**Kick-off: robot vacuum and mop with self-emptying dock**

We need a robot vacuum and mop, with a dock that charges it and empties its dirt into a bag. The customer is a brand that sells online to households with hard floors, rugs and pets. We plan 60,000 sets a year. It will sell at about €250, so robot, dock and first bag must leave us for €85 or less.

The robot:
- passes under furniture with 110 mm of clearance and turns round in a 400 mm gap
- crosses door sills of 15 mm and drives at 0.3 m/s
- has a 5,000 Pa fan and runs two hours at normal power
- recharges within six hours
- holds at least 250 ml of dirt and 250 ml of water, and doesn't drip when parked

The dock:
- stands within 270 mm wide, 190 mm deep and 320 mm high
- runs on 230 V, rated 650 W, class II, with a detachable cord so that one dock serves several countries
- takes the brand's 2.5 l bag: card collar 50 × 48 × 2.2 mm, inlet 32 mm

Robot and dock together stay under 6 kg, for the parcel rate. Packed, they must survive courier drops from 800 mm. Returns eat the margin on this kind of product. Owners must be able to clear hair from the brushes with no more than a screwdriver, and change the battery and wearing parts themselves, so that we post a part and don't take back a machine. Expect hair, grit, damp floors and knocks against furniture.

We have the usual appliance maker's means: toolroom, plastics and rubber moulding, presswork, die casting, machining, painting, plating, board assembly and final test. Our suppliers cover motors, cells, optics, springs, extrusions, sintered parts, textiles, foams and packaging.

---

**What the house and the parcel ask**

I take the robot at 2.6 kg plus 0.4 kg of dirt and water: 3.0 kg, or 29.4 N. Three loads size the drive and dock: a rug, a 15 mm sill, and the dock's suction on its own lid.

**Decisions**

1. **A round body, 320 mm across.** A square-fronted body reaches corners better. At the same width, its front corners would lie √(160² + 170²) = 233 mm from the middle of the axle, so it would need 467 mm to turn. The round one needs 2 × 171 = 342 mm. The wheels stand 10 mm behind the centre, 228 mm apart, with a caster in front.

2. **A laser turret for mapping.** A camera would save 16 mm of height but needs light under beds. The turret tops out at 96 mm, so the height limit allows it. Three posts, about 3.7 mm wide and 3.8 deep, carry its cap against knocks. Each hides about 7° of the view.

3. **One cassette for dirt and water, drawn out behind.** The tank lies over the roller and the dirt bin behind it, so the emptying port faces backwards. Battery, main board and side-brush drives sit ahead of the axle to balance it.

4. **The robot backs up to the dock on its own floor.** A port in the belly would leave only the 10 mm under the robot for its duct. At 52 mm wide and without walls, that is 520 mm², a third of what a nozzle at the back gives, and a ramp to lift the robot would make the dock deeper. Instead, a foam-faced nozzle, 52 × 32 mm, meets the back wall, and two sprung leaves touch charging studs.

5. **The bag stands above the blower.** Side by side, bag (148 mm), blower housing (100) and riser (36) take 284 mm before any walls, past the 270 allowed. Stacked, the dock is 240 mm wide and the bag lifts straight out.

6. **Brushed motors and moulded gears.** The cost aim rules out brushless wheel drives.
   - Three stages of 45:12 give 52.7 to 1. At 4,600 rpm the 66 mm tyre turns at 87 rpm, which is 0.30 m/s.
   - A rug that resists with 0.3 of the weight asks 0.3 × 29.4 / 2 × 0.033 = 0.15 N m per wheel. The drive is rated at 0.15 and peaks at 0.5.
   - A square 15 mm edge has a lever of √(33² − 18²) = 27.7 mm, so 14.7 N asks 0.41 N m.
   - At the peak, the last mesh carries 0.5 / 0.0135 = 37 N. With a form factor of 0.3, the tooth root sees 37 / (5 × 0.6 × 0.3) = 41 MPa. Acetal yields near 65 MPa, so it takes that briefly; the gears' life needs testing.

7. **Each wheel hangs on a sprung arm.** The arm is 70 mm long and drops 21°, so the tyre follows the floor 25 mm down. The spring is stretched 26 mm at 0.44 N/mm, or 11.4 N. With about 3 N of winding tension (an estimate), it gives 14.4 × 33 / 70 = 6.8 N at the tyre. If each wheel bears more than that, the robot rests on firm stops at a fixed height. Empty, its centre of mass must then lie within 55 mm ahead of the axle, which is still to be worked out.

8. **A floating roller.** Its frame swings on an arm of 46 mm, 1.6 mm down and 4.8 mm up, and a silicone bellows joins it to the bin's inlet. A 9,500 rpm motor through 7.6 to 1 turns it at about 1,250 rpm. The guard hooks in at the front and has two finger latches behind, so hair comes out without tools.

9. **The tank is emptied by air.** A full tank stands at 58 mm of water, or 0.6 kPa. Its outlet valve opens at 2 kPa, so the water's head alone can't open it; a small air pump does. The pump never touches the water.

10. **A light bumper.** It moves 4 mm onto two switches. Two springs of 0.18 N/mm, compressed 8 mm, hold it out with 2.9 N.

11. **A mains blower in the dock.** A 650 W universal motor runs straight from 230 V through a relay. A low-voltage blower would need a power supply of the same rating, which the cost aim doesn't allow. The 19 V, 15 W supply serves charging and logic only. Together they draw 665 / 230 = 2.9 A. The small C8 inlet is rated 2.5 A, so I take a C18.

12. **A ribbed dock lid.** I estimate 16 kPa of suction, still to be tested. Fifteen ribs at 12 mm pitch cross the short span, and each carries 0.19 N/mm. Over 140 mm that is 470 N mm, and about 15 MPa at the rib's edge. The 3 mm plate alone, as a strip, would sag some 15 mm; with ribs it sags about 2. The chamber's plain 2.5 mm walls bear the same suction; whether they need ribs must be worked out.

**Making 60,000 sets**

- **Shells, bin, ducts, gearcases:** injection-moulded ABS. At 45 s a shot, one cavity makes a year's shells in 750 hours. Most outer walls are 2.5 mm and most inner ones 2, which also keeps the mass down. Most walls have 0.6° of draft, and most inside corners are rounded with half the wall.
- **Dock base, shell, bag chamber, dirt duct, blower housing:** flame-retardant ABS.
- **Windows, dock recess, button:** polycarbonate. Infrared passes the robot's front window and the recess.
- **Gears, caster, roller ends:** acetal, which runs on steel pins or in bronze bushes.
- **Tyres and roller blades:** TPE moulded over their cores, which saves gluing.
- **Plugs, bellows, flaps, blower mounts:** pressed silicone or EPDM.
- **Flat seals:** die-cut foam, and rubber under the fan.
- **Headed pins, wheel axles, caster stem:** cold-headed stainless steel.
- **Bought:** motors, fan, lidar, blower, battery, pump, filter, sensors, switches, bag, supply, inlet and mat.

**Leads**

On the main board, plugs with unlike pins differ in series or pin count. The lidar's and keys' leads and the pump's tube lie in loops, so that the upper shell can stand 100 mm above the chassis while they are plugged. The wheel and roller leads have slack for their swing.

**Putting it together**

1. Dock: base, duct with the relay, supply, recess with contacts and beacon, blower and its housing; then shell, bag chamber, bag and lid.
2. Build wheel modules, roller unit and cassette as separate groups.
3. Chassis: sensors, caster, side-brush drives, wheels, roller, fan with its duct, main board.
4. Plug in the upper shell, close it, and add bumper, battery, underside panel, brushes and cassette.

For service, two screws free the battery panel, two free the caster, through notches in its fork, and one frees each side brush. The mop lifts off its magnets. A plug under the dock opens the dirt duct.

**Against the brief**

The model that follows doesn't yet have the mat, or the changes asked for here to the tyres, wheel modules, caster, springs and tank; all hold up its release.

- **Furniture clearance 110 mm:** met, 96 mm.
- **Turning in 400 mm:** met, 342 mm for the body and 371 mm over the soft brush tips.
- **15 mm sill:** missed on paper. The bumper's clearance is 1.5 mm. The caster's crown and play, 0.35 mm, let the nose down by 0.35 × 170 / 119 = 0.5 mm, which would use up all the clearance of a strip 1 mm lower. The torque suffices, but the tyre meets a square edge 57° from the vertical, so it needs a run-up as well as grip. From rest that asks a grip of tan 57° = 1.5, more than rubber gives, and 0.3 m/s adds only 4.6 mm of height. The push up the nose's 42° ramp isn't worked out yet. The tyres need deeper tread blocks to hook the edge; the blocks' depth and the bumper's clearance need trials.
- **0.3 m/s:** met by calculation at the motor's 12 V; the pack gives 14.4.
- **5,000 Pa:** met at the fan; the roller's mouth gets less.
- **Two hours:** 37.4 Wh / 17 W = 2.2 hours, from an estimated draw; to be tested. At full suction the fan alone takes 30 W, which leaves under 1.3 hours.
- **Recharge in six hours:** 2.6 Ah / 0.6 A = 4.3 hours plus the final taper; to be tested.
- **Dirt and water:** met, about 300 and 280 ml.
- **No drip:** to be tested. The valve's rating holds back the water's head, but the pump's pressure stays in the closed tank, and 4 K of warming adds 1.4 kPa. The tank needs a vent that opens when the pump stops. The wet cloth, too, stays on the floor. So the set includes a waterproof mat for under the parked robot, at extra cost: polypropylene, 340 × 320 × 1 mm, with its rear edge under the dock's front.
- **Dock size:** met for the dock itself, 240 × 170 × 288 mm. The open lid needs another 31 mm behind, 11 past the limit, and the cord's plug has only 20. The buyer must say whether the depth limit covers them; if so, the lid must stop sooner and the inlet sit deeper.
- **230 V, 650 W, detachable cord:** met. Charging adds 15 W to the blower's 650, or 2.3%, and IEC 60335-1 allows a motor appliance 15% over its rating.
- **Class II:** to be tested, above all at the polycarbonate recess. The mains relay is screwed to the dirt duct, which is flame-retardant, and stands 5 mm clear of the recess; mounted on the recess, it would sit on plain polycarbonate.
- **Bag:** met. The collar slides between rails, and its lower edge presses the switch that lets the blower run. A switch 2.35 mm lower would need a tab, which the brand's collar lacks.
- **Emptying into the bag:** to be tested with pet hair, through the bin's 34 × 18 mm port.
- **Mass:** 5.0 kg, estimated, and 0.1 kg for the mat, under the 6 allowed.
- **Courier drops:** to be tested in the carton.
- **Hair, grit, damp floors, knocks:** to be tested. The bumper's and the wheels' springs are bare steel and must be stainless.
- **Owner service:** met for battery, brushes, roller, filter, mop, caster and bag, with fingers or a screwdriver. The caster's stem turns in a plate that two screws hold from below; in a socket of the chassis itself, the pressed-in stem would come out only with the upper shell off. Missed for the wheels, which do need the upper shell off. The wheel modules must unscrew and unplug from below, for which the chassis openings have to be reworked.
- **€85:** not costed yet; due before release. Brushed drives, the mains blower and moulded gears serve it.

Two more points stay open. The side brushes reach 142 mm from the centre line, so an 18 mm strip along a wall stays unswept as the robot drives past; we have to ask the buyer if that will do. The caster has no seal, so hair will collect on its axle. It needs guards, and an axle that the owner can push out.

design.py (build123d, millimetres) builds the pieces and their assembly, and ends with product, the parts list, where each made piece names the folder of its shop programs. Its other words: bodies: what moves as one, the first standing still; joins: how the copies of a body hold; joints: a tree, each at 0 in the pose drawn; after: joints that move first; holds_by: the pair that keeps a setting, or hand, or load; stops: copies that meet at the end of a range; couples: gears, screws, belts and cables; followers: pushed along until they touch; springs: their two ends; cables: drawn only; order: each copy with the way it comes from, and how far; show: about six seconds of the product at work; comes_out: pulls right out; bends: pressed aside as the other moves; in_place: wound, tied or threaded where it sits; limbs: a latch, tab or flap that bends as part of its piece; yearly: how many are made in a year; spec: the ratings, loads, sizes and flows of such a product; turn: leaves its place by turning; drives: what moves each axis; tools: tool points with their payload. Part 1 of 4:

FILE: design.py
"""Robot vacuum and mop with its self-emptying dock. The robot looks along -y and is backed into the dock; +x is its left."""
import contextlib
import functools
import math

from build123d import *


# Mouldings
WALL = 2.5  # outer shells
THIN = 2  # inner mouldings
RIB = 1.6
DRAFT = 0.6
LEAN = math.tan(math.radians(DRAFT))
SHUT = 4  # draft of an edge at which the halves of a mould shut on each other
COVE, THIN_COVE, RIB_COVE = WALL / 2, THIN / 2, RIB / 2  # inside corners are rounded with half the wall
GATE_ROOM = 0.6  # relief for a gate's vestige
PLAY = 0.2
BIG = dict(boss=6, pilot=2.35, clear=3.2, head=6.4)  # for 2.9 thread-forming screws
SMALL = dict(boss=4.6, pilot=1.78, clear=2.5, head=5)  # for 2.2 thread-forming screws
PIN_D, PIN_L, KNURL = 3, 19, 2.2  # headed pins of the caster and the dock's lid
MAGNET_D, MAGNET_H = 6, 3  # a pair holds 6 N
BARB_D, BARB_HEAD = 1.8, (2.6, 0.8)  # rubber pegs that button through a wall
SIDES = (1, -1)  # left, right


def both(*points):
    """Points on the left and their twins on the right."""
    return [(side * x, y) for side in SIDES for x, y in points]


def polar(radius, angle, centre=(0, 0)):
    return centre[0] + radius * math.cos(math.radians(angle)), centre[1] + radius * math.sin(math.radians(angle))


# Body
BODY_R = 160
BODY_TOP = 80
EDGE_R = 7
BELLY = 10
FLOOR = BELLY + WALL
BELLY_R = 150  # the flat underside, behind
NOSE_R = 138  # the flat underside, in front
SEAM = 22  # chassis to upper shell
SKIRT_R = 149  # the body behind the bumper
LEDGE = 19.3  # its underside
DECK_TOP = BODY_TOP - WALL
DECK = DECK_TOP - WALL
RIM_R = 141
GAP = 2.5  # each way from the centre line, between bumper and rear shell
PANEL_R = 139
STRIP_Y, STRIP_W = -65, 3
STRIP_STEM = 1.8
PANEL_PEGS, GLOSS_PEGS, PEG_D = both((100, 20)), both((70, -90)), 4
SPRUE, SPRUE_D = (0, 50), 8  # drilled out of the deck
GRILLE_Y, GRILLE_Z, GRILLE_PITCH, GRILLE_HOLE, GRILLE_COUNT = 16, 34, 3.6, 2.3, (11, 10)
TOWERS, TOWER_TOP = both((63, -113), (136, 16), (87, 110)), 41  # shell screws

# Bumper
BUMP = 4  # travel
BUMPER_FOOT, BUMPER_STRIP_Z = 21, 16.5
RUB_Z, RUB_PROUD, RUB_ARC = (23, 30), 0.8, 164
WINDOW_W, WINDOW_H, WINDOW_R, WINDOW_Z, WINDOW_T, BEZEL = 76, 28, 8, 48, 1.5, 1.3
BUMPER_SCREWS = [polar(155.6, angle) for angle in (-158, -124, -56, -22)]
BUMPER_BOSS_TOP = 30
GUIDE_PEGS, GUIDE, GUIDE_PLAY = both((141, -22)), (5, 12), 0.5  # oblong, they take a knock from any side
RETURN_X, RETURN_Z, RETURN_Y = 56, 25.1, (-145.5, -127.5)  # springs
RETURN_SPRING = dict(wire=0.4, outer=6, active_coils=8, free_length=26)
BUMP_SWITCH, FINGER_X, FINGER_Y = (100, -101, 26), 104.5, -111.2
EYE_Y, EYE_Z, EYE_SCREWS = -141.5, 42, 19  # obstacle sensor

# Turret and button
TURRET, TURRET_R, TURRET_TOP, TURRET_CAP, WELL_R = (0, -6), 34, 96, 88, 36.5
CAGE_BORE = TURRET_R + 0.5  # the collar's inner radius, so that the windows lean by 3 degrees
TURRET_POSTS = (-90, 30, 150)
DISC_D, DISC_T = 63, 0.5
CAGE_FOOT = 64
LIDAR_EARS = [polar(42, angle) for angle in (45, 135, 225, 315)]
BUTTON, BUTTON_W, BUTTON_R, BUTTON_PLAY = (0, -103), 40, 9, 0.4
KEY_BOARD, KEY_BOARD_Z, KEY_SCREWS, KEY_H, KEY_TRAVEL = (64, 20), 66, 27.5, 5, 0.25
BUTTON_STOP = BODY_TOP - WALL - BUTTON_PLAY - THIN - KEY_TRAVEL - 0.2  # a ledge under the button's flange

# Underside
HATCH_X, HATCH_Y, HATCH_T = 74, (-65, 38), 1.7
HATCH_FLOOR = BELLY + HATCH_T + THIN
HATCH_SCREWS, HATCH_CUP, HATCH_TAB_X, HATCH_TAB_W = both((64, -58.5)), 14.2, 25, 14
CELL_BAY, CELL_BAY_TOP, CELL_Y = (72, 40), 51, -39
CELL_PLUG_Y, CELL_PLUG_Z, CELL_PLUG_SCREWS, CELL_BLADES = -46, 58, 10.5, (-4, 0, 4)
RAMP_W, RAMP_Y, RAMP_Z = 16, (-148.5, -137.5), (16, 6)  # lifts the caster onto a step of 15
BELLY_SPRUE = (0, 0)  # drilled out under the panel
PADS, PAD = both((28.5, -93)), (10, 15, 0.5)
CLIFFS, CLIFF = [(x, y, 0) for x, y in both((33, -121))] + [(x, y, 90) for x, y in both((117, -44))], (16, 10, 14)
BLANK_WINDOWS, CLIFF_FRAME = [(52, -122, 22, 12, 8), (94, -92, 45, 16, 7)], (20, 15)
BELLY_GROOVE, DISH_R = (139, 142), 46  # round the rear half; over each side brush
NOSE_SEAM, NOSE_SLOT = (42, -112, -69), (18, 2.5, -78)
DIMPLES, HATCH_DIMPLES = {4: [*both((120, -62)), (47, -97)], 7: both((96, 38))}, both((69, -48))
CASTER_Y, CASTER_D, CASTER_WELL, CASTER_ROOF = -114, 35, 40, 34
CASTER_WHEEL_D, CASTER_WHEEL_W, CASTER_TRAIL, STEM_D, CASTER_SCREW = 20, 14, 5, 4, 14
SPEAKER, SPEAKER_D = (-108, 78), 28
PUMP, PUMP_D = (-52, -8), 15
NOZZLE_X, NOZZLE_Y, NOZZLE_Z = -50, 7.7, 64
STUD_X, STUD_Y, STUD_Z, STUD_HEAD, BEACON_Z = 76, 144, 44, 1.2, 62

# Side brushes
BRUSH, BRUSH_R, BRUSH_TUFTS, BRUSH_Z, BRUSH_DROOP = (82, -85), 60, 6, 6, 8
BRUSH_SQUARE, BRUSH_SEAT, BRUSH_HUB, TUFT_T = 5, 4.8, (18, 3, 9.5), 1.4
BRUSH_EARS, BRUSH_EAR_Z = [(-12, 16), (-12, -16), (15, 0)], 20

# Gears
MODULE, PRESSURE, SHIFT, BACKLASH = 0.6, 20, 0.3, 0.1
PINION_TEETH, WHEEL_TEETH, ROLLER_TEETH = 12, 45, 33
FACE, TIER, FIRST_TIER, GEAR_PIN, SHAFT_FLAT = 5, 5.5, 3, 2, 0.4
GEAR_GATE, HUB_GATE = 7, 2.4  # the radii of the gates: on the axle gear's web, and on the ends of the other gears
LAND_D = 3.2  # a gear's end runs on this, inside its gate
WHEEL_STEP = MODULE * (PINION_TEETH + WHEEL_TEETH) / 2
ROLLER_STEP = MODULE * (PINION_TEETH + ROLLER_TEETH) / 2
WHEEL_CASE_H, ROLLER_CASE_H = FIRST_TIER + 3 * TIER, FIRST_TIER + 2 * TIER
WHEEL_PIN, ROLLER_PIN, STUB_L = (0.7, 20), (1.3, 14), 21  # a pin's foot and length

# Wheel modules. A gearcase's origin is on its motor's face, x toward the axle, z outboard.
WHEEL_D, WHEEL_W, RIM_D, TREAD_BLOCKS = 66, 18, 58, 24
AXLE_Y, AXLE_Z, AXLE_U = 10, WHEEL_D / 2, 3 * WHEEL_STEP
ARM, DROP = 70, 21
PIVOT_Y, PIVOT_U, PIVOT_D, PIVOT_L = AXLE_Y - ARM, AXLE_U - ARM, 4, 29.4
CASE_X, CASE_HALF = 82.5, 17
CASE_SCREWS = [(-9, 9.5), (-9, -9.5), (64, 12), (64, -12)]
WHEEL_AT = WHEEL_CASE_H + THIN + 1
AXLE_STEPS = (2.7, 19.3, 37, 38.5)  # tip, shoulder, head, top
WHEEL_MOTOR = dict(d=24.4, length=30.8, boss=6.4, shaft=2, screws=8.5, thread=3)  # size 370
HORN_W, HORN_T, HORN_H, HOOK_HOLE = 8, 3, 33, 3
COVER_X, COVER_Y, COVER_TOP = (79, 108.7), (-70, 33), 53.5
HOOD_X, HOOD_Y, HOOD_TOP = (100.8, 127.2), (-31, 47.5), 70  # centred on the tyre
COVER_EARS, COVER_EAR_Z = [(73, 18), (114.5, -63), (115, 53.5)], 20.5
ANCHOR_Y = 22
WHEEL_SPRING = dict(wire=0.8, outer=6.4, active_coils=52, free_length=53)  # close wound; lengths inside the hooks
LIFT_SWITCH, LEVER_HINGE, LEVER_LIFT, LEVER_SWING = (88.5, -40), (-5.4, -5.3, 2.9), 12.5, 10.5
LEVER_HELD = 9  # how far the bin and the bag hold their switches in

# Roller
ROLLER_Y, ROLLER_Z, ROLLER_D, ROLLER_HALF, CORE_D, BLADES = 68, 16.5, 34.8, 54, 18, 6  # the floor bends the blades by 0.4 to 0.9
TUNNEL_R, TUNNEL_X, TUNNEL_FOOT, GUARD_T = 18, (-76, 72), 6, 2
JOURNAL_D, BUSH_X, BUSH_D, TONGUE, TONGUE_X = 6, 59.3, 10, 3, (63.5, 68.5)
MOUTH_Y, LIP_PEGS = 14.6, [(x, 16.6) for x in range(-50, 51, 20)]
CATCH_X, CATCH_W, CATCH_T, CATCH_BARB = 65.3, 8, 1.3, 0.7  # the guard's hooks in front and its latches behind
CATCH_Z, CATCH_ROOT, CATCH_TOP = (-4, -0.8), 8.3, 4
FRAME_ARM, FRAME_X, TRUNNION_D, FLOAT, FRAME_TAIL = 46, 50, 5, (-2, 6), 12
SADDLE_X, SADDLE_SCREWS = 55, 7
FRAME_Y, SADDLE_TOP = ROLLER_Y - FRAME_ARM, ROLLER_Z + TRUNNION_D / 2 + 0.1
THROAT_W, THROAT_H, THROAT_Y, WELL_BACK = 54, 16.5, 90.3, 91.5
BEAD_H, BEAD_L = 0.8, 1.5  # round the throat's end, behind the bellows's cuff
BELLOWS_Y, BELLOWS_FOLD, BELLOWS_T = 88.3, (31.5, 12.9, 40.5), 0.6
BULKHEAD_Y, BULKHEAD, BULKHEAD_EAR_Z = 95, (34, 12.8, 41.5), 19
BULKHEAD_SCREWS = both((38, BULKHEAD_Y + RIB / 2))
ROLLER_MOTOR = dict(d=27.7, length=37.8, boss=10, shaft=2.3, screws=8, thread=2.5)  # size 385
ROLLER_CASE_SCREWS = [(-11, 0), (9, 15.5), (9, -15.5)]

# Bin and tank, drawn out behind: 300 ml of dirt, 280 ml of water
BIN_X, BIN_FRONT, BIN_STEP, BIN_R, BIN_FLAT, BIN_WALL = 68, 10, 99, 159.4, 157, 1.6
BIN_NOTCH = (38, 34)  # the tank reaches forward on both sides of the lidar
BIN_FOOT, BIN_SADDLE, BIN_TOP, DIVIDER_X, SUMP_Y = FLOOR + 0.1, 42, 71, -45, 117
GRIP_X, GRIP_Y, GRIP_Z = (-60, -38), 135, (27, 38)  # a finger goes in under the back wall and hooks behind it
TANK_RESTS, BIN_SWITCH = both((42, 18)), (0, 28.1, 44)
BAY_X, RAIL_X, DOOR_TOP, BIN_OUT = BIN_X + 0.6, 58, 74.6, 160
BIN_GUIDE_X = BIN_X - (BIN_TOP - FLOOR) * LEAN + 0.1  # the foot of the rib that holds the bin against the duct's seal
FLAP_OPEN, FLAP_LAP, FLAP_STRIP, FLAP_PEGS, DOOR_T = 60, 2.5, 4.8, 4, (1.5, 3)
INLET, PORT, OUTLET = (50, 18.5, 36.5), (34, 29, 47), (105, 128, 21, 37)
FILLER, FILLER_D, DRAIN, VALVE_D = (-45, 62), 14, (-52, 108), 4
FILTER, FILTER_AT, FILTER_FLANGE, FILTER_FRAME, PLEAT, PLEATS = (32, 34, 50), (63.3, 122, 18.3), 41, 2.5, 8, 30
MOP, CLOTH_T = [(100, 98, 6), (128, 54, 5), (148, 54, 5), (108, 134, 70)], 3  # the cloth as the floor presses its pile
MOP_PEGS, MOP_MAGNETS, MOP_MAGNET_Z = both((14, 120)), both((40, 120)), 9.2
TAPES, TAPE = [(0, 121, 0), (68, 121, 0), (-68, 121, 0), (121, 83, -60), (-121, 83, 60)], (36, 12, 0.5)  # hook and loop
LATCH_W, LATCH_Y, LATCH_ROOT, LATCH_T, TAB_Y, HOOK_Y, LATCH_LIFT = 28, (84, 137.5), 96, 1.6, 127.5, 120, 4
LATCH_PEGS, LATCH_LIP = both((8, 90)), 2

# Fan
FAN, FAN_D, FAN_H, FAN_INLET, FAN_GASKET, DUCT_X = (101, 76), 56, 29, 26, 1.5, 70.2
DUCT_SEAL_W, DUCT_SEAL_T = 4, 4  # foam between the duct and the bin
FOOT_SEAL, FOOT_GAP = 1.5, 1  # foam under a duct, free and squeezed
FAN_EARS = [polar(32, angle) for angle in (82, 225)]

# Main board
BOARD, BOARD_AT, BOARD_T = (112, 62), (0, -94.5, 50), 1.6
BOARD_SCREWS = both((50, -25.5), (38, 25.5))
PLUGS = {"battery": (0, 26), "lidar": (15, 26), "fan": (27.5, 26), "roller": (-13, 26), "pump": (-21, 26), "speaker": (-29, 26),
         "left wheel": (51, 20), "left brush": (51, 6), "left sensors": (51, -10), "right wheel": (-51, 20), "right brush": (-51, 6), "right sensors": (-51, -10),
         "left rear": (41, 5), "right rear": (-41, 6), "eye": (31, -26), "keys": (-31, -26), "bin": (-41, -26)}
ZH_PITCH, PH_PITCH = 1.5, 2  # JST sockets
PIN_ROWS = {"bin": (3, ZH_PITCH, 0), "keys": (5, ZH_PITCH, 0), "left rear": (5, 0, PH_PITCH), "right rear": (4, 0, PH_PITCH), "contacts": (3, -PH_PITCH, 0)}  # how many pins, and the step to the next

# Dock. Its origin is on the floor under its middle.
DOCK_Y, DOCK_W, DOCK_D, DOCK_R, DOCK_TOP = 217, 240, 168, 36, 288
DOCK_FOOT, BAND_Z, DOCK_SEAM, LID_SEAM, SETBACK = 2, 115, 128, 280, 2.5
DOCK_FLOOR = DOCK_FOOT + WALL
RECESS_X, SILL, RECESS_Y = 82, 8, (-78.9, -45)
LAMP_Z, LAMP_D = 121.5, 5
VENT_Y, VENT_Z, VENT_PITCH, VENT_HOLE, VENT_COUNT = 2, 22, 5.5, 3, (9, 11)
FASCIA_Z, FASCIA_T, FASCIA_BACK, UPPER_WALL = (136, 272), 1.5, -66, 3
WINDOW_SEAMS, SILL_HOLE = 84, (45, 5.8, 6, 2.4)
DOT_ROWS, DOT_RISE, DOT_PITCH, DOT_D = 26, 3, 5.4, (2.2, 1)  # the finest dots are 1 across
LID_T, LID_GROOVES, TAB_W, TAB_H = 3, [(7, 2.5), (15, 3.5)], 56, 9
LID_RIBS, LID_RIB_PITCH, LID_RIB_L, LID_RIB_H = 15, 12, 124, 6  # they carry the suction across the short span, inside the gasket
HINGE_Y, HINGE_Z, HINGE_X, HINGE_R, LID_OPEN = DOCK_D / 2 - 4, 281.4, 70, 3.4, 100  # under the lid
KNUCKLE_W, EYE_W, SHELF_Y = 9.2, 4.8, 74  # on the lid and on the chamber, whose shelf the open lid stands on
LID_MAGNETS, REED, LID_MAGNET_Z = both((55, -76.6)), (25, -76.6), 280.8
REED_MAGNET = (REED[0] + 5, REED[1])  # over one blade, so that 8 mT run along the reed
HINGE_HALF = KNUCKLE_W / 2 + PLAY + EYE_W
DOCK_POSTS, CHAMBER_SCREWS, LINER_SCREWS = both((99, -50), (97, 59)), both((85, -49), (89, 50)), both((90, -66))
CHAMBER, CHAMBER_Z, CHAMBER_RIM = (208, 140, 20), (138, 276.7), 282.3
RISER, RISER_W, HOOD_H, HOLDER_Z, COLLAR_Z = (-77, 0), 32, 60, (225, 272), 251
CARD_X, COLLAR_D = (3.3, 5.5), 32  # the bag's collar, from the holder's face
BAG_SWITCH, BAG_LEADS = (1.5, 220.85), (-48, 0)  # under the collar
FILTER_RING, BAG_LIFT = (74, 5), 11  # ribs hold the bag this far off the floor
MOUTH, MOUTH_Z, PLUG_D = (52, 32), 39, 30  # the nozzle leaves the bin's door 6.5 to each side; the duct's clean-out plug
DUCT_EARS, DOCK_BOSS_Z = [(-45, -38), (-38, 17)], 13
BLOWER, BLOWER_D, BLOWER_Z, MOTOR_CAN, MOUNT_T = (42, 21), 88, (13, 125), 60, 5
POT_D, POT_EARS = 100, [polar(55, angle) for angle in (-45, 125, 200)]
SNOUT_X, SNOUT_Y, SNOUT_TOP, SNOUT_FLANGE = 69.3, (-24.5, 27.5), 82, (-27, 30)  # from the blower to the left vent
EXHAUST_X, LEAD_NOTCH = (52, 62), (10, 14)
SUPPLY, SUPPLY_HOLES = (-48, 53), [(x, y) for x in (-31.5, 31.5) for y in (-16.5, 16.5)]
MAINS_INLET = (-48, 70, 27.5, 32)  # IEC 60320 C18 cut-out
LEAF, LEAF_SCREW_Z = (8, 36, 0.3), 19
LEAF_KNEE, LEAF_R, LEAF_BEND, LEAF_FREE = 7, 1, 10, 6  # free, it stands 2.5 further out, and so presses with 1 N
BEACON_BOARD, BEACON_AT, BEACON_SCREWS, BEACON_OFF = (70, 36), (0, 88), both((30, 0)), 8
BEAM_X, BEAM_Z, BAFFLE, BEAM_SLIT = 4.6, 98, (31, 10), 1.2  # a left, a centre and a right beam
BEACON_PLUGS = {"supply": (-28, -10), "relay": (-29, 12), "lamp": (-21, 12), "contacts": (-15, -14)}
RELAY_AT, RELAY_SCREWS = (RISER[0], 88), 17  # upright on the dust duct's riser
BIN_BACK = BIN_FLAT - (BIN_TOP - (PORT[1] + PORT[2]) / 2) * LEAN
SEAL_T, SQUEEZE = 5, 1.5  # foam seals


# Outlines
def rect(x0, x1, y0, y1, r=0):
    with BuildSketch() as sketch:
        with Locations(((x0 + x1) / 2, (y0 + y1) / 2)):
            RectangleRounded(abs(x1 - x0), abs(y1 - y0), r) if r else Rectangle(abs(x1 - x0), abs(y1 - y0))
    return sketch.sketch


def rects(w, h, *points, r=0):
    """Rectangles at (x, y) or (x, y, angle)."""
    with BuildSketch() as sketch:
        with Locations(*(Location(p[:2], p[2] if len(p) > 2 else 0) for p in points or [(0, 0)])):
            RectangleRounded(w, h, r) if r else Rectangle(w, h)
    return sketch.sketch


def discs(d, *points):
    """Circles that don't touch each other."""
    circle = Face(Wire.make_circle(d / 2))
    return Sketch([Pos(*p) * circle for p in points or [(0, 0)]])


def poly(*corners):
    """A polygon through (x, y) or (x, y, corner radius)."""
    if sum(a[0] * b[1] - b[0] * a[1] for a, b in zip(corners, corners[1:] + corners[:1])) < 0:
        corners = corners[::-1]
    with BuildSketch() as sketch:
        Polygon(*(c[:2] for c in corners), align=None)
        for x, y, r in (c for c in corners if len(c) > 2):
            fillet(sketch.vertices().sort_by_distance((x, y, 0))[0], r)
    return sketch.sketch


def inset(outline, by):
    with BuildSketch() as sketch:
        add(outline)
        offset(amount=-by, kind=Kind.INTERSECTION)
    return sketch.sketch


def wall_rib(x, width, tip, root, slope):
    """The plan of a rib from y = tip to a wall of that slope, into which it is rounded."""
    half, at = width / 2, lambda aside, deep=0: (x + aside, root + aside * slope + math.copysign(deep * math.hypot(1, slope), root - tip))
    return poly((x - half, tip), (x + half, tip), (*at(half), RIB_COVE), at(4), at(4, RIB), at(-4, RIB), at(-4), (*at(-half), RIB_COVE))


def softened(outline, radius):
    """With its sharp corners rounded."""
    face = outline.face()
    edges = face.outer_wire().order_edges()
    corners = [b @ 0 for a, b in zip(edges[-1:] + edges[:-1], edges) if (a % 1).get_angle(b % 0) > 30]
    return Sketch([face.fillet_2d(radius, [face.vertices().sort_by_distance(corner)[0] for corner in corners])])


def shifted(points, by):
    return [(x + by[0], y + by[1]) for x, y in points]


def teeth(count, shift):
    """An involute gear with a tooth on +x."""
    pitch, angle = MODULE * count / 2, math.radians(PRESSURE)
    base, root, tip = pitch * math.cos(angle), pitch + MODULE * (shift - 1.25), pitch + MODULE * (shift + 0.9)
    involute = lambda a: math.tan(a) - a
    thick = MODULE * (math.pi / 2 + 2 * shift * math.tan(angle)) - BACKLASH / 2
    half = lambda r: math.degrees(thick / (2 * pitch) + involute(angle) - involute(math.acos(min(base / r, 1))))
    start = max(base, root)
    radii = (start, (start + tip) / 2, tip)
    edges = []
    for at in (360 * k / count for k in range(count)):
        rise, fall = [polar(r, at - half(r)) for r in radii], [polar(r, at + half(r)) for r in radii[::-1]]
        gap = [polar(root, at + half(root)), polar(root, at + 360 / count - half(root))]
        gap = [fall[-1], *gap, polar(start, at + 360 / count - half(start))] if start > root else gap
        edges += [Edge.make_three_point_arc(*rise), Edge.make_line(rise[-1], fall[0]), Edge.make_three_point_arc(*fall), *map(Edge.make_line, gap, gap[1:])]
    return Sketch([Face(Wire(edges))])


# Features. Each narrows by its draft from z0 to z1; on Plane.XZ these heights run along -y, on Plane.YZ along +x.
def prism(outline, z0, z1, draft=DRAFT, on=Plane.XY):
    solids, way = [], (0, 0, abs(z1 - z0))
    for face in outline.faces():
        face = face if face.normal_at().Z > 0 else -face
        solid = Solid.extrude_taper(face, way, draft) if draft else Solid.extrude(face, way)
        solids.append(on.location * Pos(0, 0, z0) * (solid if z1 > z0 else solid.mirror(Plane.XY)))
    return solids[0] if len(solids) == 1 else Compound(solids)


def capped(outline, z0, z1, radius):
    """Its end at z1 has rounded edges."""
    solid = prism(outline, z0, z1)
    return solid.fillet(radius, solid.edges().group_by(Axis.Z)[-1 if z1 > z0 else 0])


def rounded(room, radius, axis=Axis.Z, mouth=-1):
    """A room with all its corners rounded, but for those of its mouth, at the low (0) or the high end (-1) of the axis."""
    room = room.solid()
    return room.fillet(radius, room.edges() - room.faces().sort_by(axis)[mouth].edges())


def inside_corners(part, length):
    """Its sharp inside edges that are longer than that."""
    beside = {}
    for face in part.faces():
        for edge in face.edges():
            if edge.length > length:
                beside.setdefault(edge, []).append((face.normal_at(edge @ 0.5), edge % 0.5))
    return [edge for edge, sides in beside.items() if len(sides) == 2 and sides[0][0].cross(sides[1][0]).dot(sides[0][1]) < -0.5]


def parted(outline, z0, parting, z1):
    """Widest where the mould parts."""
    return prism(outline, parting, z0) + prism(outline, parting, z1)


def spun(*corners):
    """A section (radius, z) turned about z."""
    return Solid.revolve((Plane.XZ * poly(*corners)).face(), 360, Axis.Z)


GROUPS = []


def feature(shape, mode=Mode.ADD):
    GROUPS[-1][mode].extend(shape.solids()) if GROUPS else add(shape.solids(), mode=mode)


@contextlib.contextmanager
def together():
    """A group of features, applied at once: first all that add, then all that cut."""
    GROUPS.append({Mode.ADD: [], Mode.SUBTRACT: []})
    yield
    for mode, solids in GROUPS.pop().items():
        if solids:
            add(solids, mode=mode)


def pad(outline, z0, z1, draft=DRAFT, on=Plane.XY):
    feature(prism(outline, z0, z1, draft, on))


def pocket(outline, z0, z1, draft=DRAFT, on=Plane.XY):
    feature(prism(outline, z0, z1, draft, on), Mode.SUBTRACT)


def rooted(outline, z0, z1, radius, on=Plane.XY):
    """Ribs, rings or towers whose roots are rounded into the wall at z0."""
    for face in outline.faces():
        foot = prism(inset(face, -radius - 0.1), z0, z0 - math.copysign(0.3, z1 - z0), 0)
        post = (prism(face, z0, z1) + foot).solid()
        root = [edge for side in post.faces().filter_by(Plane.XY) for wire in side.inner_wires() for edge in wire.edges()]
        feature(on.location * post.fillet(radius, root))


def plate(outline, z0, z1, on=Plane.XY):
    pad(outline, z0, z1, 0, on)


def pierce(outline, z0, z1, on=Plane.XY):
    pocket(outline, z0, z1, 0, on)


def bosses(points, z0, z1, size=BIG, depth=None, on=Plane.XY):
    """Screw bosses from a wall at z0 to their ends at z1, with cored pilot holes."""
    length = abs(z1 - z0)
    pad(discs(size["boss"] + 2 * length * LEAN, *points), z0, z1, on=on)
    pocket(discs(size["pilot"], *points), z1, z1 + math.copysign(depth or min(length, 8 * size["pilot"]), z0 - z1), on=on)


def cups(points, z0, z1, size=BIG, on=Plane.XY):
    """Hollow towers from an outside face at z0, in which a screw's head is sunk."""
    bore, way = size["head"] + 2 * abs(z1 - z0) * LEAN, math.copysign(1, z1 - z0)
    rooted(discs(bore + 2 * RIB, *points), z0 + way * WALL, z1, RIB_COVE, on)
    pocket(discs(bore, *points), z0, z1 - way * THIN, on=on)
    pierce(discs(size["clear"], *points), z1 - way * THIN, z1, on)


def magnet_cups(points, z0, z1):
    """From a wall at z0 to the magnets' faces at z1."""
    pad(discs(MAGNET_D + 2.4, *points), z0, z1)
    pierce(discs(MAGNET_D + 0.1, *points), z1, z1 + math.copysign(MAGNET_H, z0 - z1))


def barbs(points, z0, z1, on=Plane.XY):
    """Rubber pegs from z0 through a wall, with their heads behind z1."""
    r, head, high = BARB_D / 2, BARB_HEAD[0] / 2, math.copysign(BARB_HEAD[1], z1 - z0)
    peg = spun((0, z0), (r, z0), (r, z1), (head, z1), (head, z1 + high / 4), (r - 0.2, z1 + high), (0, z1 + high))
    feature(Compound([on.location * Pos(*p) * peg for p in points]))


def flat_piece(outline, thickness):
    with BuildPart() as piece:
        extrude(outline, thickness, dir=(0, 0, 1))
    return piece.part


def turned_piece(*corners):
    with BuildPart() as piece:
        revolve(Plane.XZ * poly(*corners), Axis.Z)
    return piece.part


def mirrored(part):
    with BuildPart() as piece:
        add(part.mirror(Plane.YZ))
    return piece.part


# Body
def behind(y, z0, z1):
    return prism(rect(-200, 200, y, 200), z0, z1)


def ahead(y, z0, z1, draft=DRAFT):
    return prism(rect(-200, 200, -200, y), z0, z1, draft)


def wall_r(z):
    return BODY_R - (z - SEAM) * LEAN


def ramp(wall):
    """The nose ahead of the caster."""
    (front, foot), (high, low) = RAMP_Y, RAMP_Z
    side = poly((front + wall, SEAM), (front + wall, high + wall / 2), (foot + wall / 2, low + wall), (foot + 10, low + wall), (foot + 10, SEAM))
    plan = rect(wall - RAMP_W / 2, RAMP_W / 2 - wall, front + wall, CASTER_Y - CASTER_WELL / 2 - 0.1 - 0.7 * wall)
    return prism(side, -RAMP_W, RAMP_W, 0, Plane.YZ) & prism(plan, SEAM, low)


def chassis_skin():
    rear = spun((0, BELLY), (BELLY_R, BELLY, 4), (BODY_R - 0.3, 18, 4), (BODY_R, SEAM), (0, SEAM))
    front = spun((0, BELLY), (NOSE_R - 0.3, BELLY, 1.5), (NOSE_R, LEDGE, THIN_COVE), (SKIRT_R - 0.1, LEDGE), (SKIRT_R, SEAM), (0, SEAM))
    return front + (rear & behind(GAP, SEAM, 0)) + ramp(0)


def chassis_room():
    rear = spun((0, FLOOR), (BELLY_R - 0.6, FLOOR, COVE), (BODY_R - WALL - 0.1, 19.2, COVE), (BODY_R - WALL, SEAM), (0, SEAM))
    front = spun((0, FLOOR), (NOSE_R - WALL - 0.3, FLOOR, COVE), (NOSE_R - WALL, LEDGE + WALL), (SKIRT_R - WALL - 0.1, LEDGE + WALL), (SKIRT_R - WALL, SEAM), (0, SEAM))
    return front + (rear & behind(GAP + WALL, SEAM, 0)) + ramp(WALL)


def bay_mouth():
    """The bin's way through the chassis, over its two rails."""
    return prism(rect(-BAY_X - 0.5, BAY_X + 0.5, BIN_STEP - 1, 180), 46, FLOOR) + prism(rect(-BAY_X - 0.1, BAY_X + 0.1, 132, 180), FLOOR, BELLY, 0)


def tab_slots():
    """The panel's tabs go up through these."""
    return rects(HATCH_TAB_W + 1, 9, *both((HATCH_TAB_X, HATCH_Y[1] - 4.5)))


def brush_ears():
    return [(side * (BRUSH[0] + x), BRUSH[1] + y) for side in SIDES for x, y in BRUSH_EARS]


def saddle_screws():
    return both(*((SADDLE_X, FRAME_Y + y) for y in (-SADDLE_SCREWS, SADDLE_SCREWS)))


def switch_pegs(x, y, z, on=Plane.XY):
    """Two pegs on which a subminiature microswitch is pressed, holes 2 at 6.5."""
    for peg in (x - 3.25, x + 3.25):
        feature(on.location * Pos(peg, y, z) * spun((0, -0.3), (1.04, -0.3), (1.04, 4.2), (0.7, 4.8), (0, 4.8)))


def belly_marks():
    """The groove round the rear half, the dishes over the side brushes, the nose's seam, and dimples."""
    (inner, outer), (x, front, back) = BELLY_GROOVE, NOSE_SEAM
    rear = rect(-170, 170, GAP + 3, 170) - rect(-BAY_X - 3, BAY_X + 3, 0, 170) - discs(SPEAKER_D + 2, SPEAKER)
    pierce((discs(2 * outer) - discs(2 * inner)) & rear, BELLY, BELLY + 1)
    pierce((discs(2 * DISH_R, *both(BRUSH)) & discs(2 * NOSE_R - 6)) - rects(2 * HATCH_X + 2, 300), BELLY, BELLY + 0.5)
    pierce(rect(-x - 0.5, x + 0.5, front, back + 0.5) - rect(-x + 0.5, x - 0.5, front, back - 0.5) + rects(*NOSE_SLOT[:2], (0, NOSE_SLOT[2]), r=1.2), BELLY, BELLY + 0.5)
    pierce(rects(*CLIFF_FRAME, *CLIFFS, r=2.5), BELLY, BELLY + 1)
    for d, points in DIMPLES.items():
        pierce(discs(d, *points), BELLY, BELLY + 1.2)


def make_chassis():
    cell_w, cell_d = CELL_BAY
    with BuildPart() as chassis, together():
        add(chassis_skin() - chassis_room() - bay_mouth())
        # recess for the underside panel, battery bay
        plate(rect(-HATCH_X - THIN, HATCH_X + THIN, HATCH_Y[0] - THIN, HATCH_Y[1] + THIN, 6), FLOOR, HATCH_FLOOR)
        rooted(rects(cell_w + 2 * THIN, cell_d + 2 * THIN, (0, CELL_Y), r=4), HATCH_FLOOR, CELL_BAY_TOP + THIN, THIN_COVE)
        pad(discs(13, *HATCH_SCREWS), FLOOR, HATCH_CUP + RIB)
        bosses(HATCH_SCREWS, HATCH_CUP, HATCH_CUP + 9)
        pierce(rect(-HATCH_X, HATCH_X, *HATCH_Y, 4), BELLY, BELLY + HATCH_T)
        feature(capped(rects(cell_w, cell_d, (0, CELL_Y), r=2), BELLY + HATCH_T, CELL_BAY_TOP, THIN_COVE), Mode.SUBTRACT)
        pierce(rects(14.4, 7.4, (0, CELL_PLUG_Y)), CELL_BAY_TOP, CELL_BAY_TOP + THIN)
        bosses(both((CELL_PLUG_SCREWS, CELL_PLUG_Y)), CELL_BAY_TOP + THIN, CELL_PLUG_Z, SMALL, 5.8)
        pocket(discs(10, *HATCH_SCREWS), BELLY, HATCH_CUP)
        pierce(discs(SPRUE_D, BELLY_SPRUE) + tab_slots(), BELLY, HATCH_FLOOR)
        pierce(rects(HATCH_TAB_W + 1, 6, *both((HATCH_TAB_X, HATCH_Y[1]))), FLOOR, HATCH_FLOOR)
        # caster well, with bosses for the caster's plate
        pad(discs(CASTER_WELL + 2 * THIN, (0, CASTER_Y)), FLOOR, CASTER_ROOF + 2 * WALL)
        r, z = CASTER_WELL / 2 + THIN - 0.05, FLOOR - 0.05
        root = spun((r, z, THIN_COVE), (r, z + 2), (r - 1, z + 2), (r - 1, z - 0.5), (r + 2, z - 0.5), (r + 2, z))
        feature(Pos(0, CASTER_Y) * root & prism(discs(2 * NOSE_R - WALL), BELLY, SEAM))
        bosses(both((CASTER_SCREW, CASTER_Y)), CASTER_ROOF + WALL, CASTER_ROOF + WALL + 9)
        feature(capped(discs(CASTER_WELL, (0, CASTER_Y)), BELLY, CASTER_ROOF + WALL, THIN_COVE), Mode.SUBTRACT)
        pierce(discs(STEM_D + 4.5 + PLAY, (0, CASTER_Y)), CASTER_ROOF + WALL, CASTER_ROOF + 2 * WALL)
        # cliff sensors, charging pads
        long, wide, _ = CLIFF
        rooted(rects(long + 3.8, wide + 3.8, *CLIFFS, r=1.5), FLOOR, 24, RIB_COVE)
        pocket(rects(long + 0.5, wide + 0.5, *CLIFFS), 24, FLOOR)
        pierce(rects(long - 2, wide - 1.5, *CLIFFS, r=1.5), BELLY, FLOOR)
        for x, y, angle, w, h in BLANK_WINDOWS:
            pierce(rects(w, h, (x, y, angle), (-x, y, -angle), r=2), BELLY, BELLY + 0.8)
        pierce(rects(PAD[0] + PLAY, PAD[1] + PLAY, *PADS, r=1.5), BELLY, BELLY + PAD[2])
        pierce(discs(3, *PADS), BELLY, FLOOR)
        belly_marks()
        # side brush drives
        bosses(brush_ears(), FLOOR, BRUSH_EAR_Z, SMALL)
        pierce(discs(9, *both(BRUSH)), BELLY, FLOOR)
        # wheel openings
        bosses(both(*COVER_EARS), FLOOR, COVER_EAR_Z, depth=9)
        for side in SIDES:
            opening = rect(side * (COVER_X[0] + THIN), side * (COVER_X[1] - THIN), PIVOT_Y + 3, COVER_Y[1] - THIN)
            pierce(opening + rect(side * (HOOD_X[0] + THIN), side * (HOOD_X[1] - THIN), HOOD_Y[0] + THIN, HOOD_Y[1] - THIN), BELLY, FLOOR)
        # roller opening, the frame's saddles and its two stops
        front = ROLLER_Y - TUNNEL_R - 5
        rooted(rect(-HATCH_X + 4, HATCH_X - 4, front - 3, front - 1), FLOOR, ROLLER_Z + (front - 1 - FRAME_Y) * math.tan(math.radians(FLOAT[0])), RIB_COVE)
        tail = ROLLER_Z - FRAME_TAIL * math.sin(math.radians(FLOAT[1]))
        plate(rects(6, 3, *both((FRAME_X, FRAME_Y - FRAME_TAIL))), HATCH_FLOOR, tail)
        pad(rects(3.4, 2 * SADDLE_SCREWS, *both((SADDLE_X, FRAME_Y))), HATCH_FLOOR, SADDLE_TOP)
        bosses(saddle_screws(), HATCH_FLOOR, SADDLE_TOP, SMALL, 6.2)
        pocket(rects(4, TRUNNION_D + 0.3, *both((SADDLE_X, FRAME_Y))), SADDLE_TOP, ROLLER_Z - TRUNNION_D / 2 - 0.1)
        pierce(rect(TUNNEL_X[0] - 1.5, TUNNEL_X[1] + 1.5, front, WELL_BACK, 2) + rect(TUNNEL_X[0] - ROLLER_CASE_H - 1.5, 0, ROLLER_Y - 16, ROLLER_Y + 17, 2), BELLY, FLOOR)
        # bin bay, with the bulkhead's bosses, rests under the tank and the post of the bin's switch
        bosses(BULKHEAD_SCREWS, FLOOR, BULKHEAD_EAR_Z, SMALL)
        pad(rects(2.2, 10, *TANK_RESTS), HATCH_FLOOR, BIN_SADDLE - 0.3)
        pad(rects(11, 3.2, BIN_SWITCH[:2]) + rects(THIN, 9, BIN_SWITCH[:2]), HATCH_FLOOR, BIN_SWITCH[2])
        switch_pegs(*BIN_SWITCH)
        pad(rect(-BIN_GUIDE_X - 2.4, -BIN_GUIDE_X, BIN_STEP, 128), FLOOR, TOWER_TOP)
        pierce(rect(-RAIL_X, RAIL_X, BIN_STEP + 1, 180, 3), BELLY, FLOOR)
        # fan, pump, loudspeaker, boards
        bosses(shifted(FAN_EARS, FAN), FLOOR, TOWER_TOP - THIN)
        rooted(discs(PUMP_D + 4, PUMP), HATCH_FLOOR, 26, THIN_COVE)
        pocket(discs(PUMP_D + 0.4, PUMP), 26, HATCH_FLOOR)
        plate(discs(SPEAKER_D + 3, SPEAKER) - discs(SPEAKER_D + PLAY, SPEAKER), FLOOR, FLOOR + 3)
        pierce(discs(SPEAKER_D - 4, SPEAKER), FLOOR - 1, FLOOR)
        pierce(discs(3, SPEAKER, *(polar(r, a, SPEAKER) for r, n in ((4.8, 60), (9.5, 30)) for a in range(0, 360, n))), BELLY, FLOOR)
        bosses(shifted(BOARD_SCREWS, BOARD_AT), FLOOR, BOARD_AT[2])
        bosses(both((EYE_SCREWS, EYE_Y)), LEDGE + WALL, EYE_Z, SMALL)
        # bumper: guide slots, spring troughs, switch seats
        pierce(rects(GUIDE[0] + 2 * GUIDE_PLAY, GUIDE[1] + BUMP + 0.04, *shifted(GUIDE_PEGS, (0, BUMP / 2)), r=2), LEDGE, LEDGE + WALL)
        for side in SIDES:
            x, bore = side * RETURN_X, RETURN_SPRING["outer"] + 0.5
            trough = prism(rect(x - bore / 2 - RIB, x + bore / 2 + RIB, RETURN_Y[0] + 7, RETURN_Y[1] + THIN), FLOOR, RETURN_Z + 3.2)
            feature(trough - prism(rect(x - bore / 2, x + bore / 2, RETURN_Y[0], RETURN_Y[1] + 0.03), RETURN_Z + 3.2, SEAM) - spun((NOSE_R - 1, 0), (170, 0), (170, LEDGE + 1), (NOSE_R - 1, LEDGE + 1)))
            x, y, z = BUMP_SWITCH
            pad(rects(11, 3.4, (side * x, y)), LEDGE + WALL, z)
            switch_pegs(side * x, y, z)
        # towers for the shell's screws; the left rear one ends under the fan duct's roof
        cups(TOWERS[:2] + TOWERS[3:], BELLY, TOWER_TOP)
        cups(TOWERS[2:3], BELLY, TOWER_TOP - THIN)
    return chassis.part


def shell_skin():
    rear = spun((0, SEAM), (BODY_R, SEAM), (wall_r(BODY_TOP), BODY_TOP, EDGE_R), (RIM_R + 0.2, BODY_TOP, 1.5), (RIM_R, DECK_TOP), (0, DECK_TOP))
    return prism(discs(2 * SKIRT_R), SEAM, DECK_TOP) + (rear & behind(GAP, SEAM, BODY_TOP + 1))


def shell_room():
    rear = spun((0, SEAM), (BODY_R - WALL, SEAM), (wall_r(BODY_TOP) - WALL, DECK_TOP, EDGE_R - WALL), (RIM_R + WALL + 0.1, DECK_TOP, THIN_COVE), (RIM_R + WALL, DECK), (0, DECK))
    return capped(discs(2 * (SKIRT_R - WALL)), SEAM, DECK, COVE) + (rear & behind(GAP + WALL, SEAM, BODY_TOP))


def bin_door():
    return prism(rect(-BAY_X - 0.5, BAY_X + 0.5, 138, 180), SEAM, DOOR_TOP)


def skirt_notches():
    """Ways through the skirt behind the bumper: for the obstacle sensor, and for the bumper's springs and switches."""
    notches = ((rect(-29, 29, -154, -136), EYE_Z + 14), (rects(13, 30, *both((RETURN_X, -140))), RETURN_Z + 3.4), (rects(21.5, 32, *both((BUMP_SWITCH[0], -109))), BUMP_SWITCH[2] + 8))
    return [solid for plan, top in notches for solid in prism(plan, SEAM, top, SHUT).solids()]


def grille_outline():
    columns, rows = GRILLE_COUNT
    return rect(GRILLE_Y - 3, GRILLE_Y + (columns - 0.5) * GRILLE_PITCH + 3, GRILLE_Z - 3, GRILLE_Z + (rows - 1) * GRILLE_PITCH + 3, 3)

def make_upper_shell():
    columns, rows = GRILLE_COUNT
    with BuildPart() as shell:
        add(shell_skin() - shell_room())
        fillet([edge for edge in inside_corners(shell.part, 40) if edge.center().Z < DECK], THIN_COVE)  # where the wall steps in behind the bumper
        add([bin_door(), *skirt_notches()], mode=Mode.SUBTRACT)
        with together():
            # charging studs and beacon receivers
            feature(prism(discs(8, *both((STUD_X, STUD_Z))), -134, -STUD_Y, on=Plane.XZ) - shell_room())
            pierce(discs(3, *both((STUD_X, STUD_Z))) + discs(5.1, *both((STUD_X, BEACON_Z))), -132, -150, Plane.XZ)
            # walls round the bin, with a notch for the air nozzle
            walls = rect(-BAY_X - WALL, BAY_X + WALL, BIN_FRONT - WALL, 123) - rect(-BAY_X, BAY_X, BIN_FRONT - 0.05, 130, WALL) - rects(2 * BIN_NOTCH[0] + 4, 100)
            rooted(walls, DECK, 46, THIN_COVE)
            pad(rect(NOZZLE_X - 8.5, NOZZLE_X + 8.5, NOZZLE_Y - 2.7, BIN_FRONT - 1), DECK, NOZZLE_Z - 8)
            pocket(rect(NOZZLE_X - 5.7, NOZZLE_X + 5.7, NOZZLE_Y - 0.2, BIN_FRONT + 3), 45, DECK)
            pocket(rects(6.5, 10, (NOZZLE_X, NOZZLE_Y)), 45, NOZZLE_Z + 3)
            # posts for the chassis, the lidar and the key board
            bosses(TOWERS, DECK, TOWER_TOP)
            bosses(shifted(LIDAR_EARS, TURRET), DECK, CAGE_FOOT + WALL, depth=9.5)
            bosses(both((KEY_SCREWS, BUTTON[1])), DECK, KEY_BOARD_Z + BOARD_T, SMALL)
            rooted(rects(RIB, 60, *both((45, -100))) + rects(60, RIB, *both((90, -75))), DECK, DECK - 5, RIB_COVE)
            # the button's well, whose ledge takes a hard push
            plate(rects(BUTTON_W + 11, BUTTON_W + 11, BUTTON, r=BUTTON_R + 5.5), DECK, BUTTON_STOP - THIN)
            reliefs = rects(BUTTON_W + 4.6 + 2 * GATE_ROOM, 10, BUTTON, (*BUTTON, 90))  # for the gate on its flange, whichever way it is put in
            pierce(rects(BUTTON_W + 4.6, BUTTON_W + 4.6, BUTTON, r=BUTTON_R + 2.3) + reliefs, BUTTON_STOP, DECK_TOP)
            pierce(rects(BUTTON_W - 3, BUTTON_W - 3, BUTTON, r=BUTTON_R - 1.5), BUTTON_STOP - THIN, BUTTON_STOP)
            # openings in the deck
            pierce(discs(2 * WELL_R - 0.6, TURRET), DECK, DECK_TOP)
            pierce(rect(-LATCH_W / 2 - 0.5, LATCH_W / 2 + 0.5, LATCH_ROOT, LATCH_Y[1] - LATCH_LIP + 0.5), DECK, DECK_TOP)
            pierce(rects(PEG_D, PEG_D + LATCH_LIP, *shifted(LATCH_PEGS, (0, -LATCH_LIP / 2)), r=1.9), DECK, DECK_TOP)
            pierce(discs(PEG_D + PLAY, *PANEL_PEGS, *GLOSS_PEGS) + discs(SPRUE_D, SPRUE), DECK, DECK_TOP)
        # exhaust grille in a sunk field
        add(prism(grille_outline(), 140, 170, 0, Plane.YZ) - prism(discs(2 * (BODY_R - 0.6)), SEAM, BODY_TOP), mode=Mode.SUBTRACT)
        pierce(discs(GRILLE_HOLE, *((GRILLE_Y + (i + k % 2 / 2) * GRILLE_PITCH, GRILLE_Z + k * GRILLE_PITCH) for i in range(columns) for k in range(rows))), 144, 170, Plane.YZ)
    return shell.part


def top_disc():
    return spun((0, DECK_TOP), (PANEL_R, DECK_TOP), (PANEL_R, BODY_TOP, 0.8), (0, BODY_TOP))


def make_top_panel():
    with BuildPart() as panel:
        add(top_disc())
        pierce(rect(-150, 150, -150, STRIP_Y + STRIP_W / 2 + 0.1), DECK_TOP, BODY_TOP)
        pierce(discs(2 * WELL_R, TURRET) + rect(-LATCH_W / 2 - 0.6, LATCH_W / 2 + 0.6, TAB_Y - 0.8, 150, 3), DECK_TOP, BODY_TOP)
        add(Pos(*TURRET) * spun((0, BODY_TOP - 1), (WELL_R, BODY_TOP - 1), (WELL_R + 1.2, BODY_TOP), (0, BODY_TOP)), mode=Mode.SUBTRACT)
        plate(discs(PEG_D, *PANEL_PEGS), DECK_TOP, DECK + 0.3)
    return panel.part


def make_gloss_panel():
    with BuildPart() as panel:
        add(top_disc())
        pierce(rect(-150, 150, STRIP_Y - STRIP_W / 2 - 0.1, 150), DECK_TOP, BODY_TOP)
        pierce(rects(BUTTON_W + 2 * PLAY, BUTTON_W + 2 * PLAY, BUTTON, r=BUTTON_R + PLAY), DECK_TOP, BODY_TOP)
        plate(discs(PEG_D, *GLOSS_PEGS), DECK_TOP, DECK + 0.3)
    return panel.part


def make_trim_strip():
    """Its stem leaves room for the gates of the two panels."""
    length = 2 * math.sqrt(PANEL_R**2 - (STRIP_Y - STRIP_W / 2) ** 2)
    with BuildPart() as strip:
        plate(rects(length, STRIP_W), STRIP_STEM, WALL)
        chamfer(strip.edges().group_by(Axis.Z)[-1], 0.3)
        plate(rects(length, STRIP_W - 2 * (GATE_ROOM - 0.1)), 0, STRIP_STEM)
    return strip.part


def make_button_pad():
    """Its origin is on its face. It lies on the key's plunger, with play under the gloss panel."""
    flange = -WALL - BUTTON_PLAY
    with BuildPart() as button:
        plate(rects(BUTTON_W, BUTTON_W, r=BUTTON_R), flange, 0)
        chamfer(button.edges().group_by(Axis.Z)[-1], 0.3)
        plate(rects(BUTTON_W + 4.2, BUTTON_W + 4.2, r=BUTTON_R + 2.1), flange, flange - THIN)
        pierce(rects(BUTTON_W - 4, BUTTON_W - 4, r=BUTTON_R - 2), flange - THIN, -THIN)
        pad(discs(3.4), -THIN, KEY_BOARD_Z + BOARD_T + KEY_H - BODY_TOP)
    return button.part


def make_turret_cage():
    top, under, collar = TURRET_TOP, TURRET_TOP - WALL, BODY_TOP - 1
    with BuildPart() as cage:
        add(spun((0, under), (TURRET_R - 3.2, under, COVE), (TURRET_R - THIN, TURRET_CAP), (TURRET_R, TURRET_CAP), (TURRET_R - 0.2, top - 2.2), (DISC_D / 2 + 0.5, top), (0, top)))
        pierce(discs(DISC_D + PLAY), top - DISC_T, top)
        # collar in the well, on four ears
        add(spun((CAGE_BORE + 0.2, CAGE_FOOT), (WELL_R - 0.45, CAGE_FOOT), (WELL_R - 0.65, collar), (CAGE_BORE, collar)))
        plate(rects(12, 8, *((*polar(40.5, a), a) for a in (45, 135, 225, 315)), r=1) - discs(BIG["clear"], *LIDAR_EARS), CAGE_FOOT, CAGE_FOOT + WALL)
        # three posts carry the cap, deep enough for a knock under a sofa
        wall = spun((TURRET_R - 3.8, under), (TURRET_R - 1, under), (TURRET_R, TURRET_CAP), (CAGE_BORE, collar), (TURRET_R + 1, collar), (TURRET_R + 1, collar - 5), (TURRET_R - 3.55, collar - 5))
        add((wall & prism(rects(10, 3.9, *((*polar(TURRET_R, a), a) for a in TURRET_POSTS)), under, collar - 5)).solids())
    return cage.part


def make_turret_disc():
    return flat_piece(discs(DISC_D), DISC_T)


def bumper_cone(depth):
    """All that lies deeper than that under the bumper's face."""
    return prism(discs(2 * (BODY_R - depth)), SEAM, BODY_TOP)


def window_prism(less):
    return prism(rects(WINDOW_W - 2 * less, WINDOW_H - 2 * less, (0, WINDOW_Z), r=WINDOW_R - less), 140, 180, 0, Plane.XZ)


def bumper_skin():
    low, high = RUB_Z
    skin = spun((0, BUMPER_FOOT), (wall_r(BUMPER_FOOT), BUMPER_FOOT), (wall_r(BODY_TOP), BODY_TOP, EDGE_R), (0, BODY_TOP))
    rub = poly((BODY_R - 1, low), (BODY_R + RUB_PROUD, low), (BODY_R + RUB_PROUD - 0.1, high, 0.6), (BODY_R - 1, high))
    return skin + Solid.revolve((Rot(0, 0, -90 - RUB_ARC / 2) * (Plane.XZ * rub)).face(), RUB_ARC, Axis.Z)


def bumper_room():
    inner, under = PANEL_R + BUMP + PLAY, DECK_TOP + PLAY
    return spun((0, BUMPER_FOOT), (wall_r(BUMPER_FOOT) - WALL, BUMPER_FOOT), (wall_r(BODY_TOP) - WALL, under, EDGE_R - WALL),
                (inner, under + 0.3), (inner, BODY_TOP - 1), (inner + 1, BODY_TOP), (0, BODY_TOP))


def make_bumper():
    under = DECK_TOP + PLAY
    with BuildPart() as bumper:
        add(bumper_skin())
        add(bumper_room(), mode=Mode.SUBTRACT)
        add(ahead(-GAP, BUMPER_FOOT, BODY_TOP + 1), mode=Mode.INTERSECT)
        add(window_prism(0) - bumper_cone(WINDOW_T), mode=Mode.SUBTRACT)
        add(window_prism(4), mode=Mode.SUBTRACT)
        pierce(rects(6, 4, *both((WINDOW_W / 2 - 3, WINDOW_Z))), 140, 180, Plane.XZ)  # for the gates on the backs of window and bezel
        # pads for the springs, fingers for the switches, bosses for the strip
        ribs = rects(2.1, 8, *both((RETURN_X - 2.2, RETURN_Y[0] - 3.55), (RETURN_X + 2.2, RETURN_Y[0] - 3.55)))
        for x, root in both((FINGER_X, -math.sqrt((wall_r(under) - WALL + 0.2) ** 2 - FINGER_X**2))):
            ribs += wall_rib(x, 2.4, FINGER_Y + 0.5, root, -x / root)
        add((prism(ribs, under + 0.5, BUMPER_FOOT + 0.5, 0.5) & spun((0, 0), (BODY_R - 1, 0), (BODY_R - 1.5, under + 0.6, EDGE_R - 1.5), (0, under + 0.6))).solids())
        bosses(BUMPER_SCREWS, BUMPER_BOSS_TOP, BUMPER_FOOT, SMALL, 7.5)
    return bumper.part


def strip_skin():
    return spun((0, BUMPER_STRIP_Z), (BODY_R - 0.26, BUMPER_STRIP_Z, 2), (BODY_R - 0.2, BUMPER_FOOT), (0, BUMPER_FOOT)) & ahead(-GAP, BUMPER_FOOT, 0, SHUT)


def make_bumper_strip():
    low, high, inner = BUMPER_STRIP_Z, LEDGE - 0.3, NOSE_R + BUMP + 1
    with BuildPart() as strip:
        add(strip_skin())
        add(spun((0, low), (inner, low), (inner, high), (BODY_R - WALL - 0.1, high), (BODY_R - WALL, BUMPER_FOOT), (0, BUMPER_FOOT)), mode=Mode.SUBTRACT)
        plate(rects(GUIDE[0] + 2, GUIDE[1] + 2, *((x + math.copysign(0.6, x), y) for x, y in GUIDE_PEGS), r=3), low, high)
        plate(rects(*GUIDE, *GUIDE_PEGS, r=2), high, LEDGE + WALL)
        pocket(rects(GUIDE[0] - 3, GUIDE[1] - 4, *GUIDE_PEGS, r=0.9), low, LEDGE + 0.5)
        pad(discs(6.4, *BUMPER_SCREWS), high, BUMPER_FOOT)
        pocket(discs(SMALL["head"] - 0.2, *BUMPER_SCREWS), low, low + 2)
        pocket(discs(SMALL["clear"] + 0.1, *BUMPER_SCREWS), low, BUMPER_FOOT)
        pierce(rect(-RAMP_W / 2 - 4, RAMP_W / 2 + 4, RAMP_Y[0] - BUMP - 1, -130, 6), low, high)
    return strip.part


def make_front_window():
    with BuildPart() as window:
        add(window_prism(BEZEL + 0.15) & bumper_cone(0))
        add(bumper_cone(WINDOW_T), mode=Mode.SUBTRACT)
    return window.part


def make_window_bezel():
    with BuildPart() as bezel:
        add(window_prism(0.1) & bumper_cone(-0.4))
        add([bumper_cone(WINDOW_T), window_prism(BEZEL + 0.1)], mode=Mode.SUBTRACT)
    return bezel.part


def make_underside_panel():
    top = BELLY + HATCH_T
    with BuildPart() as panel:
        plate(rect(0.3 - HATCH_X, HATCH_X - 0.3, HATCH_Y[0] + GATE_ROOM, HATCH_Y[1] - 0.3, 3.7), BELLY, top)
        plate(discs(9.4, *HATCH_SCREWS), top, HATCH_CUP)
        pierce(discs(BIG["head"], *HATCH_SCREWS), BELLY, HATCH_CUP - HATCH_T)
        pierce(discs(BIG["clear"], *HATCH_SCREWS), BELLY, HATCH_CUP)
        plate(rects(HATCH_TAB_W, 3, *both((HATCH_TAB_X, HATCH_Y[1] - 1.8))), top, FLOOR + 0.1)  # two tabs hook over the chassis's floor
        plate(rects(HATCH_TAB_W, 6.3, *both((HATCH_TAB_X, HATCH_Y[1] - 0.15))), FLOOR + 0.1, FLOOR + 0.1 + THIN)
        plate(rects(RIB, CELL_BAY[1] - 6, *both((10, CELL_Y), (26, CELL_Y))), top, top + 1)  # the battery lies on these
        pierce(rects(108, 1.2, (0, HATCH_Y[0] + 6)) + rects(56, 15, (0, 24), r=1), BELLY, BELLY + 0.4)
        pierce(discs(2.5, *HATCH_DIMPLES), BELLY, BELLY + 0.6)
    return panel.part


def make_charging_pad():
    return flat_piece(rects(*PAD[:2], r=1.5), PAD[2])


STUD = [(0, -8), (1.2, -8), (1.52, -7.6), (1.52, 0), (3.2, 0), (3.2, STUD_HEAD - 0.4), (2.6, STUD_HEAD), (0, STUD_HEAD)]


def make_charging_stud():
    return turned_piece(*STUD)


def coil(spring, length):
    with BuildPart() as tube:
        plate(discs(spring["outer"]) - discs(spring["outer"] - 2 * spring["wire"]), 0, length)
    return tube.part


def make_bumper_spring():
    return coil(RETURN_SPRING, RETURN_Y[1] - RETURN_Y[0])


# Caster
def caster_axle_hole(length):
    return prism(discs(PIN_D, (CASTER_TRAIL, CASTER_WHEEL_D / 2)), -12, length, 0, Plane.YZ)


def make_caster_fork():
    foot, roof, half = 5.8, CASTER_WHEEL_D + 1, CASTER_WHEEL_W / 2 + 0.3
    well = rect(-half - 0.1, half + 0.1, CASTER_TRAIL - 11, CASTER_TRAIL + 11, 1)
    with BuildPart() as fork:
        add(spun((0, foot), (CASTER_D / 2 - 1.2, foot), (CASTER_D / 2, foot + 1.2), (CASTER_D / 2, foot + THIN), (0, foot + THIN)))
        add(parted(rect(-half - 2.3, half + 2.3, CASTER_TRAIL - 13, CASTER_TRAIL + 12.8, 3), foot, foot + 1.2, roof + THIN))
        pad(discs(STEM_D + 4.5), roof + THIN, CASTER_ROOF - 0.05)
        pocket(well, foot, roof)
        pierce(rects(10, 6.6, *both((16, 0))), foot, foot + THIN)  # a screwdriver reaches the plate's screws here
        pocket(discs(STEM_D + 0.04), CASTER_ROOF, CASTER_ROOF - 9, 0.55)
        add(caster_axle_hole(12), mode=Mode.SUBTRACT)
    return fork.part


def make_caster_wheel():
    r, half = CASTER_WHEEL_D / 2, CASTER_WHEEL_W / 2
    with BuildPart() as wheel:
        add(spun((1.6, -half), (r - 0.8, -half, 1), (r, 0, 30), (r - 0.8, half, 1), (1.6, half)))
        for way in SIDES:
            add(spun((3.5, way * half), (r - 2.8, way * half), (r - 3, way), (3.7, way)), mode=Mode.SUBTRACT)
    return wheel.part


def make_caster_plate():
    """The stem turns in it. Two screws hold it under the well's roof, so that the caster comes out from below."""
    with BuildPart() as bearing:
        plate(rects(36, 11, r=5), CASTER_ROOF, CASTER_ROOF + WALL)
        pad(discs(STEM_D + 4.5), CASTER_ROOF + WALL, CASTER_ROOF + 8)
        pocket(discs(STEM_D + 0.3), CASTER_ROOF + 8, CASTER_ROOF)
        pierce(discs(BIG["clear"], *both((CASTER_SCREW, 0))), CASTER_ROOF, CASTER_ROOF + WALL)
    return bearing.part


STEM = [(0, -16.2), (STEM_D / 2 - 0.4, -16.2), (STEM_D / 2, -15.7), (STEM_D / 2, 0), (3.5, 0), (3.5, 1.1), (3.1, 1.5), (0, 1.5)]


def make_caster_stem():
    return turned_piece(*STEM)
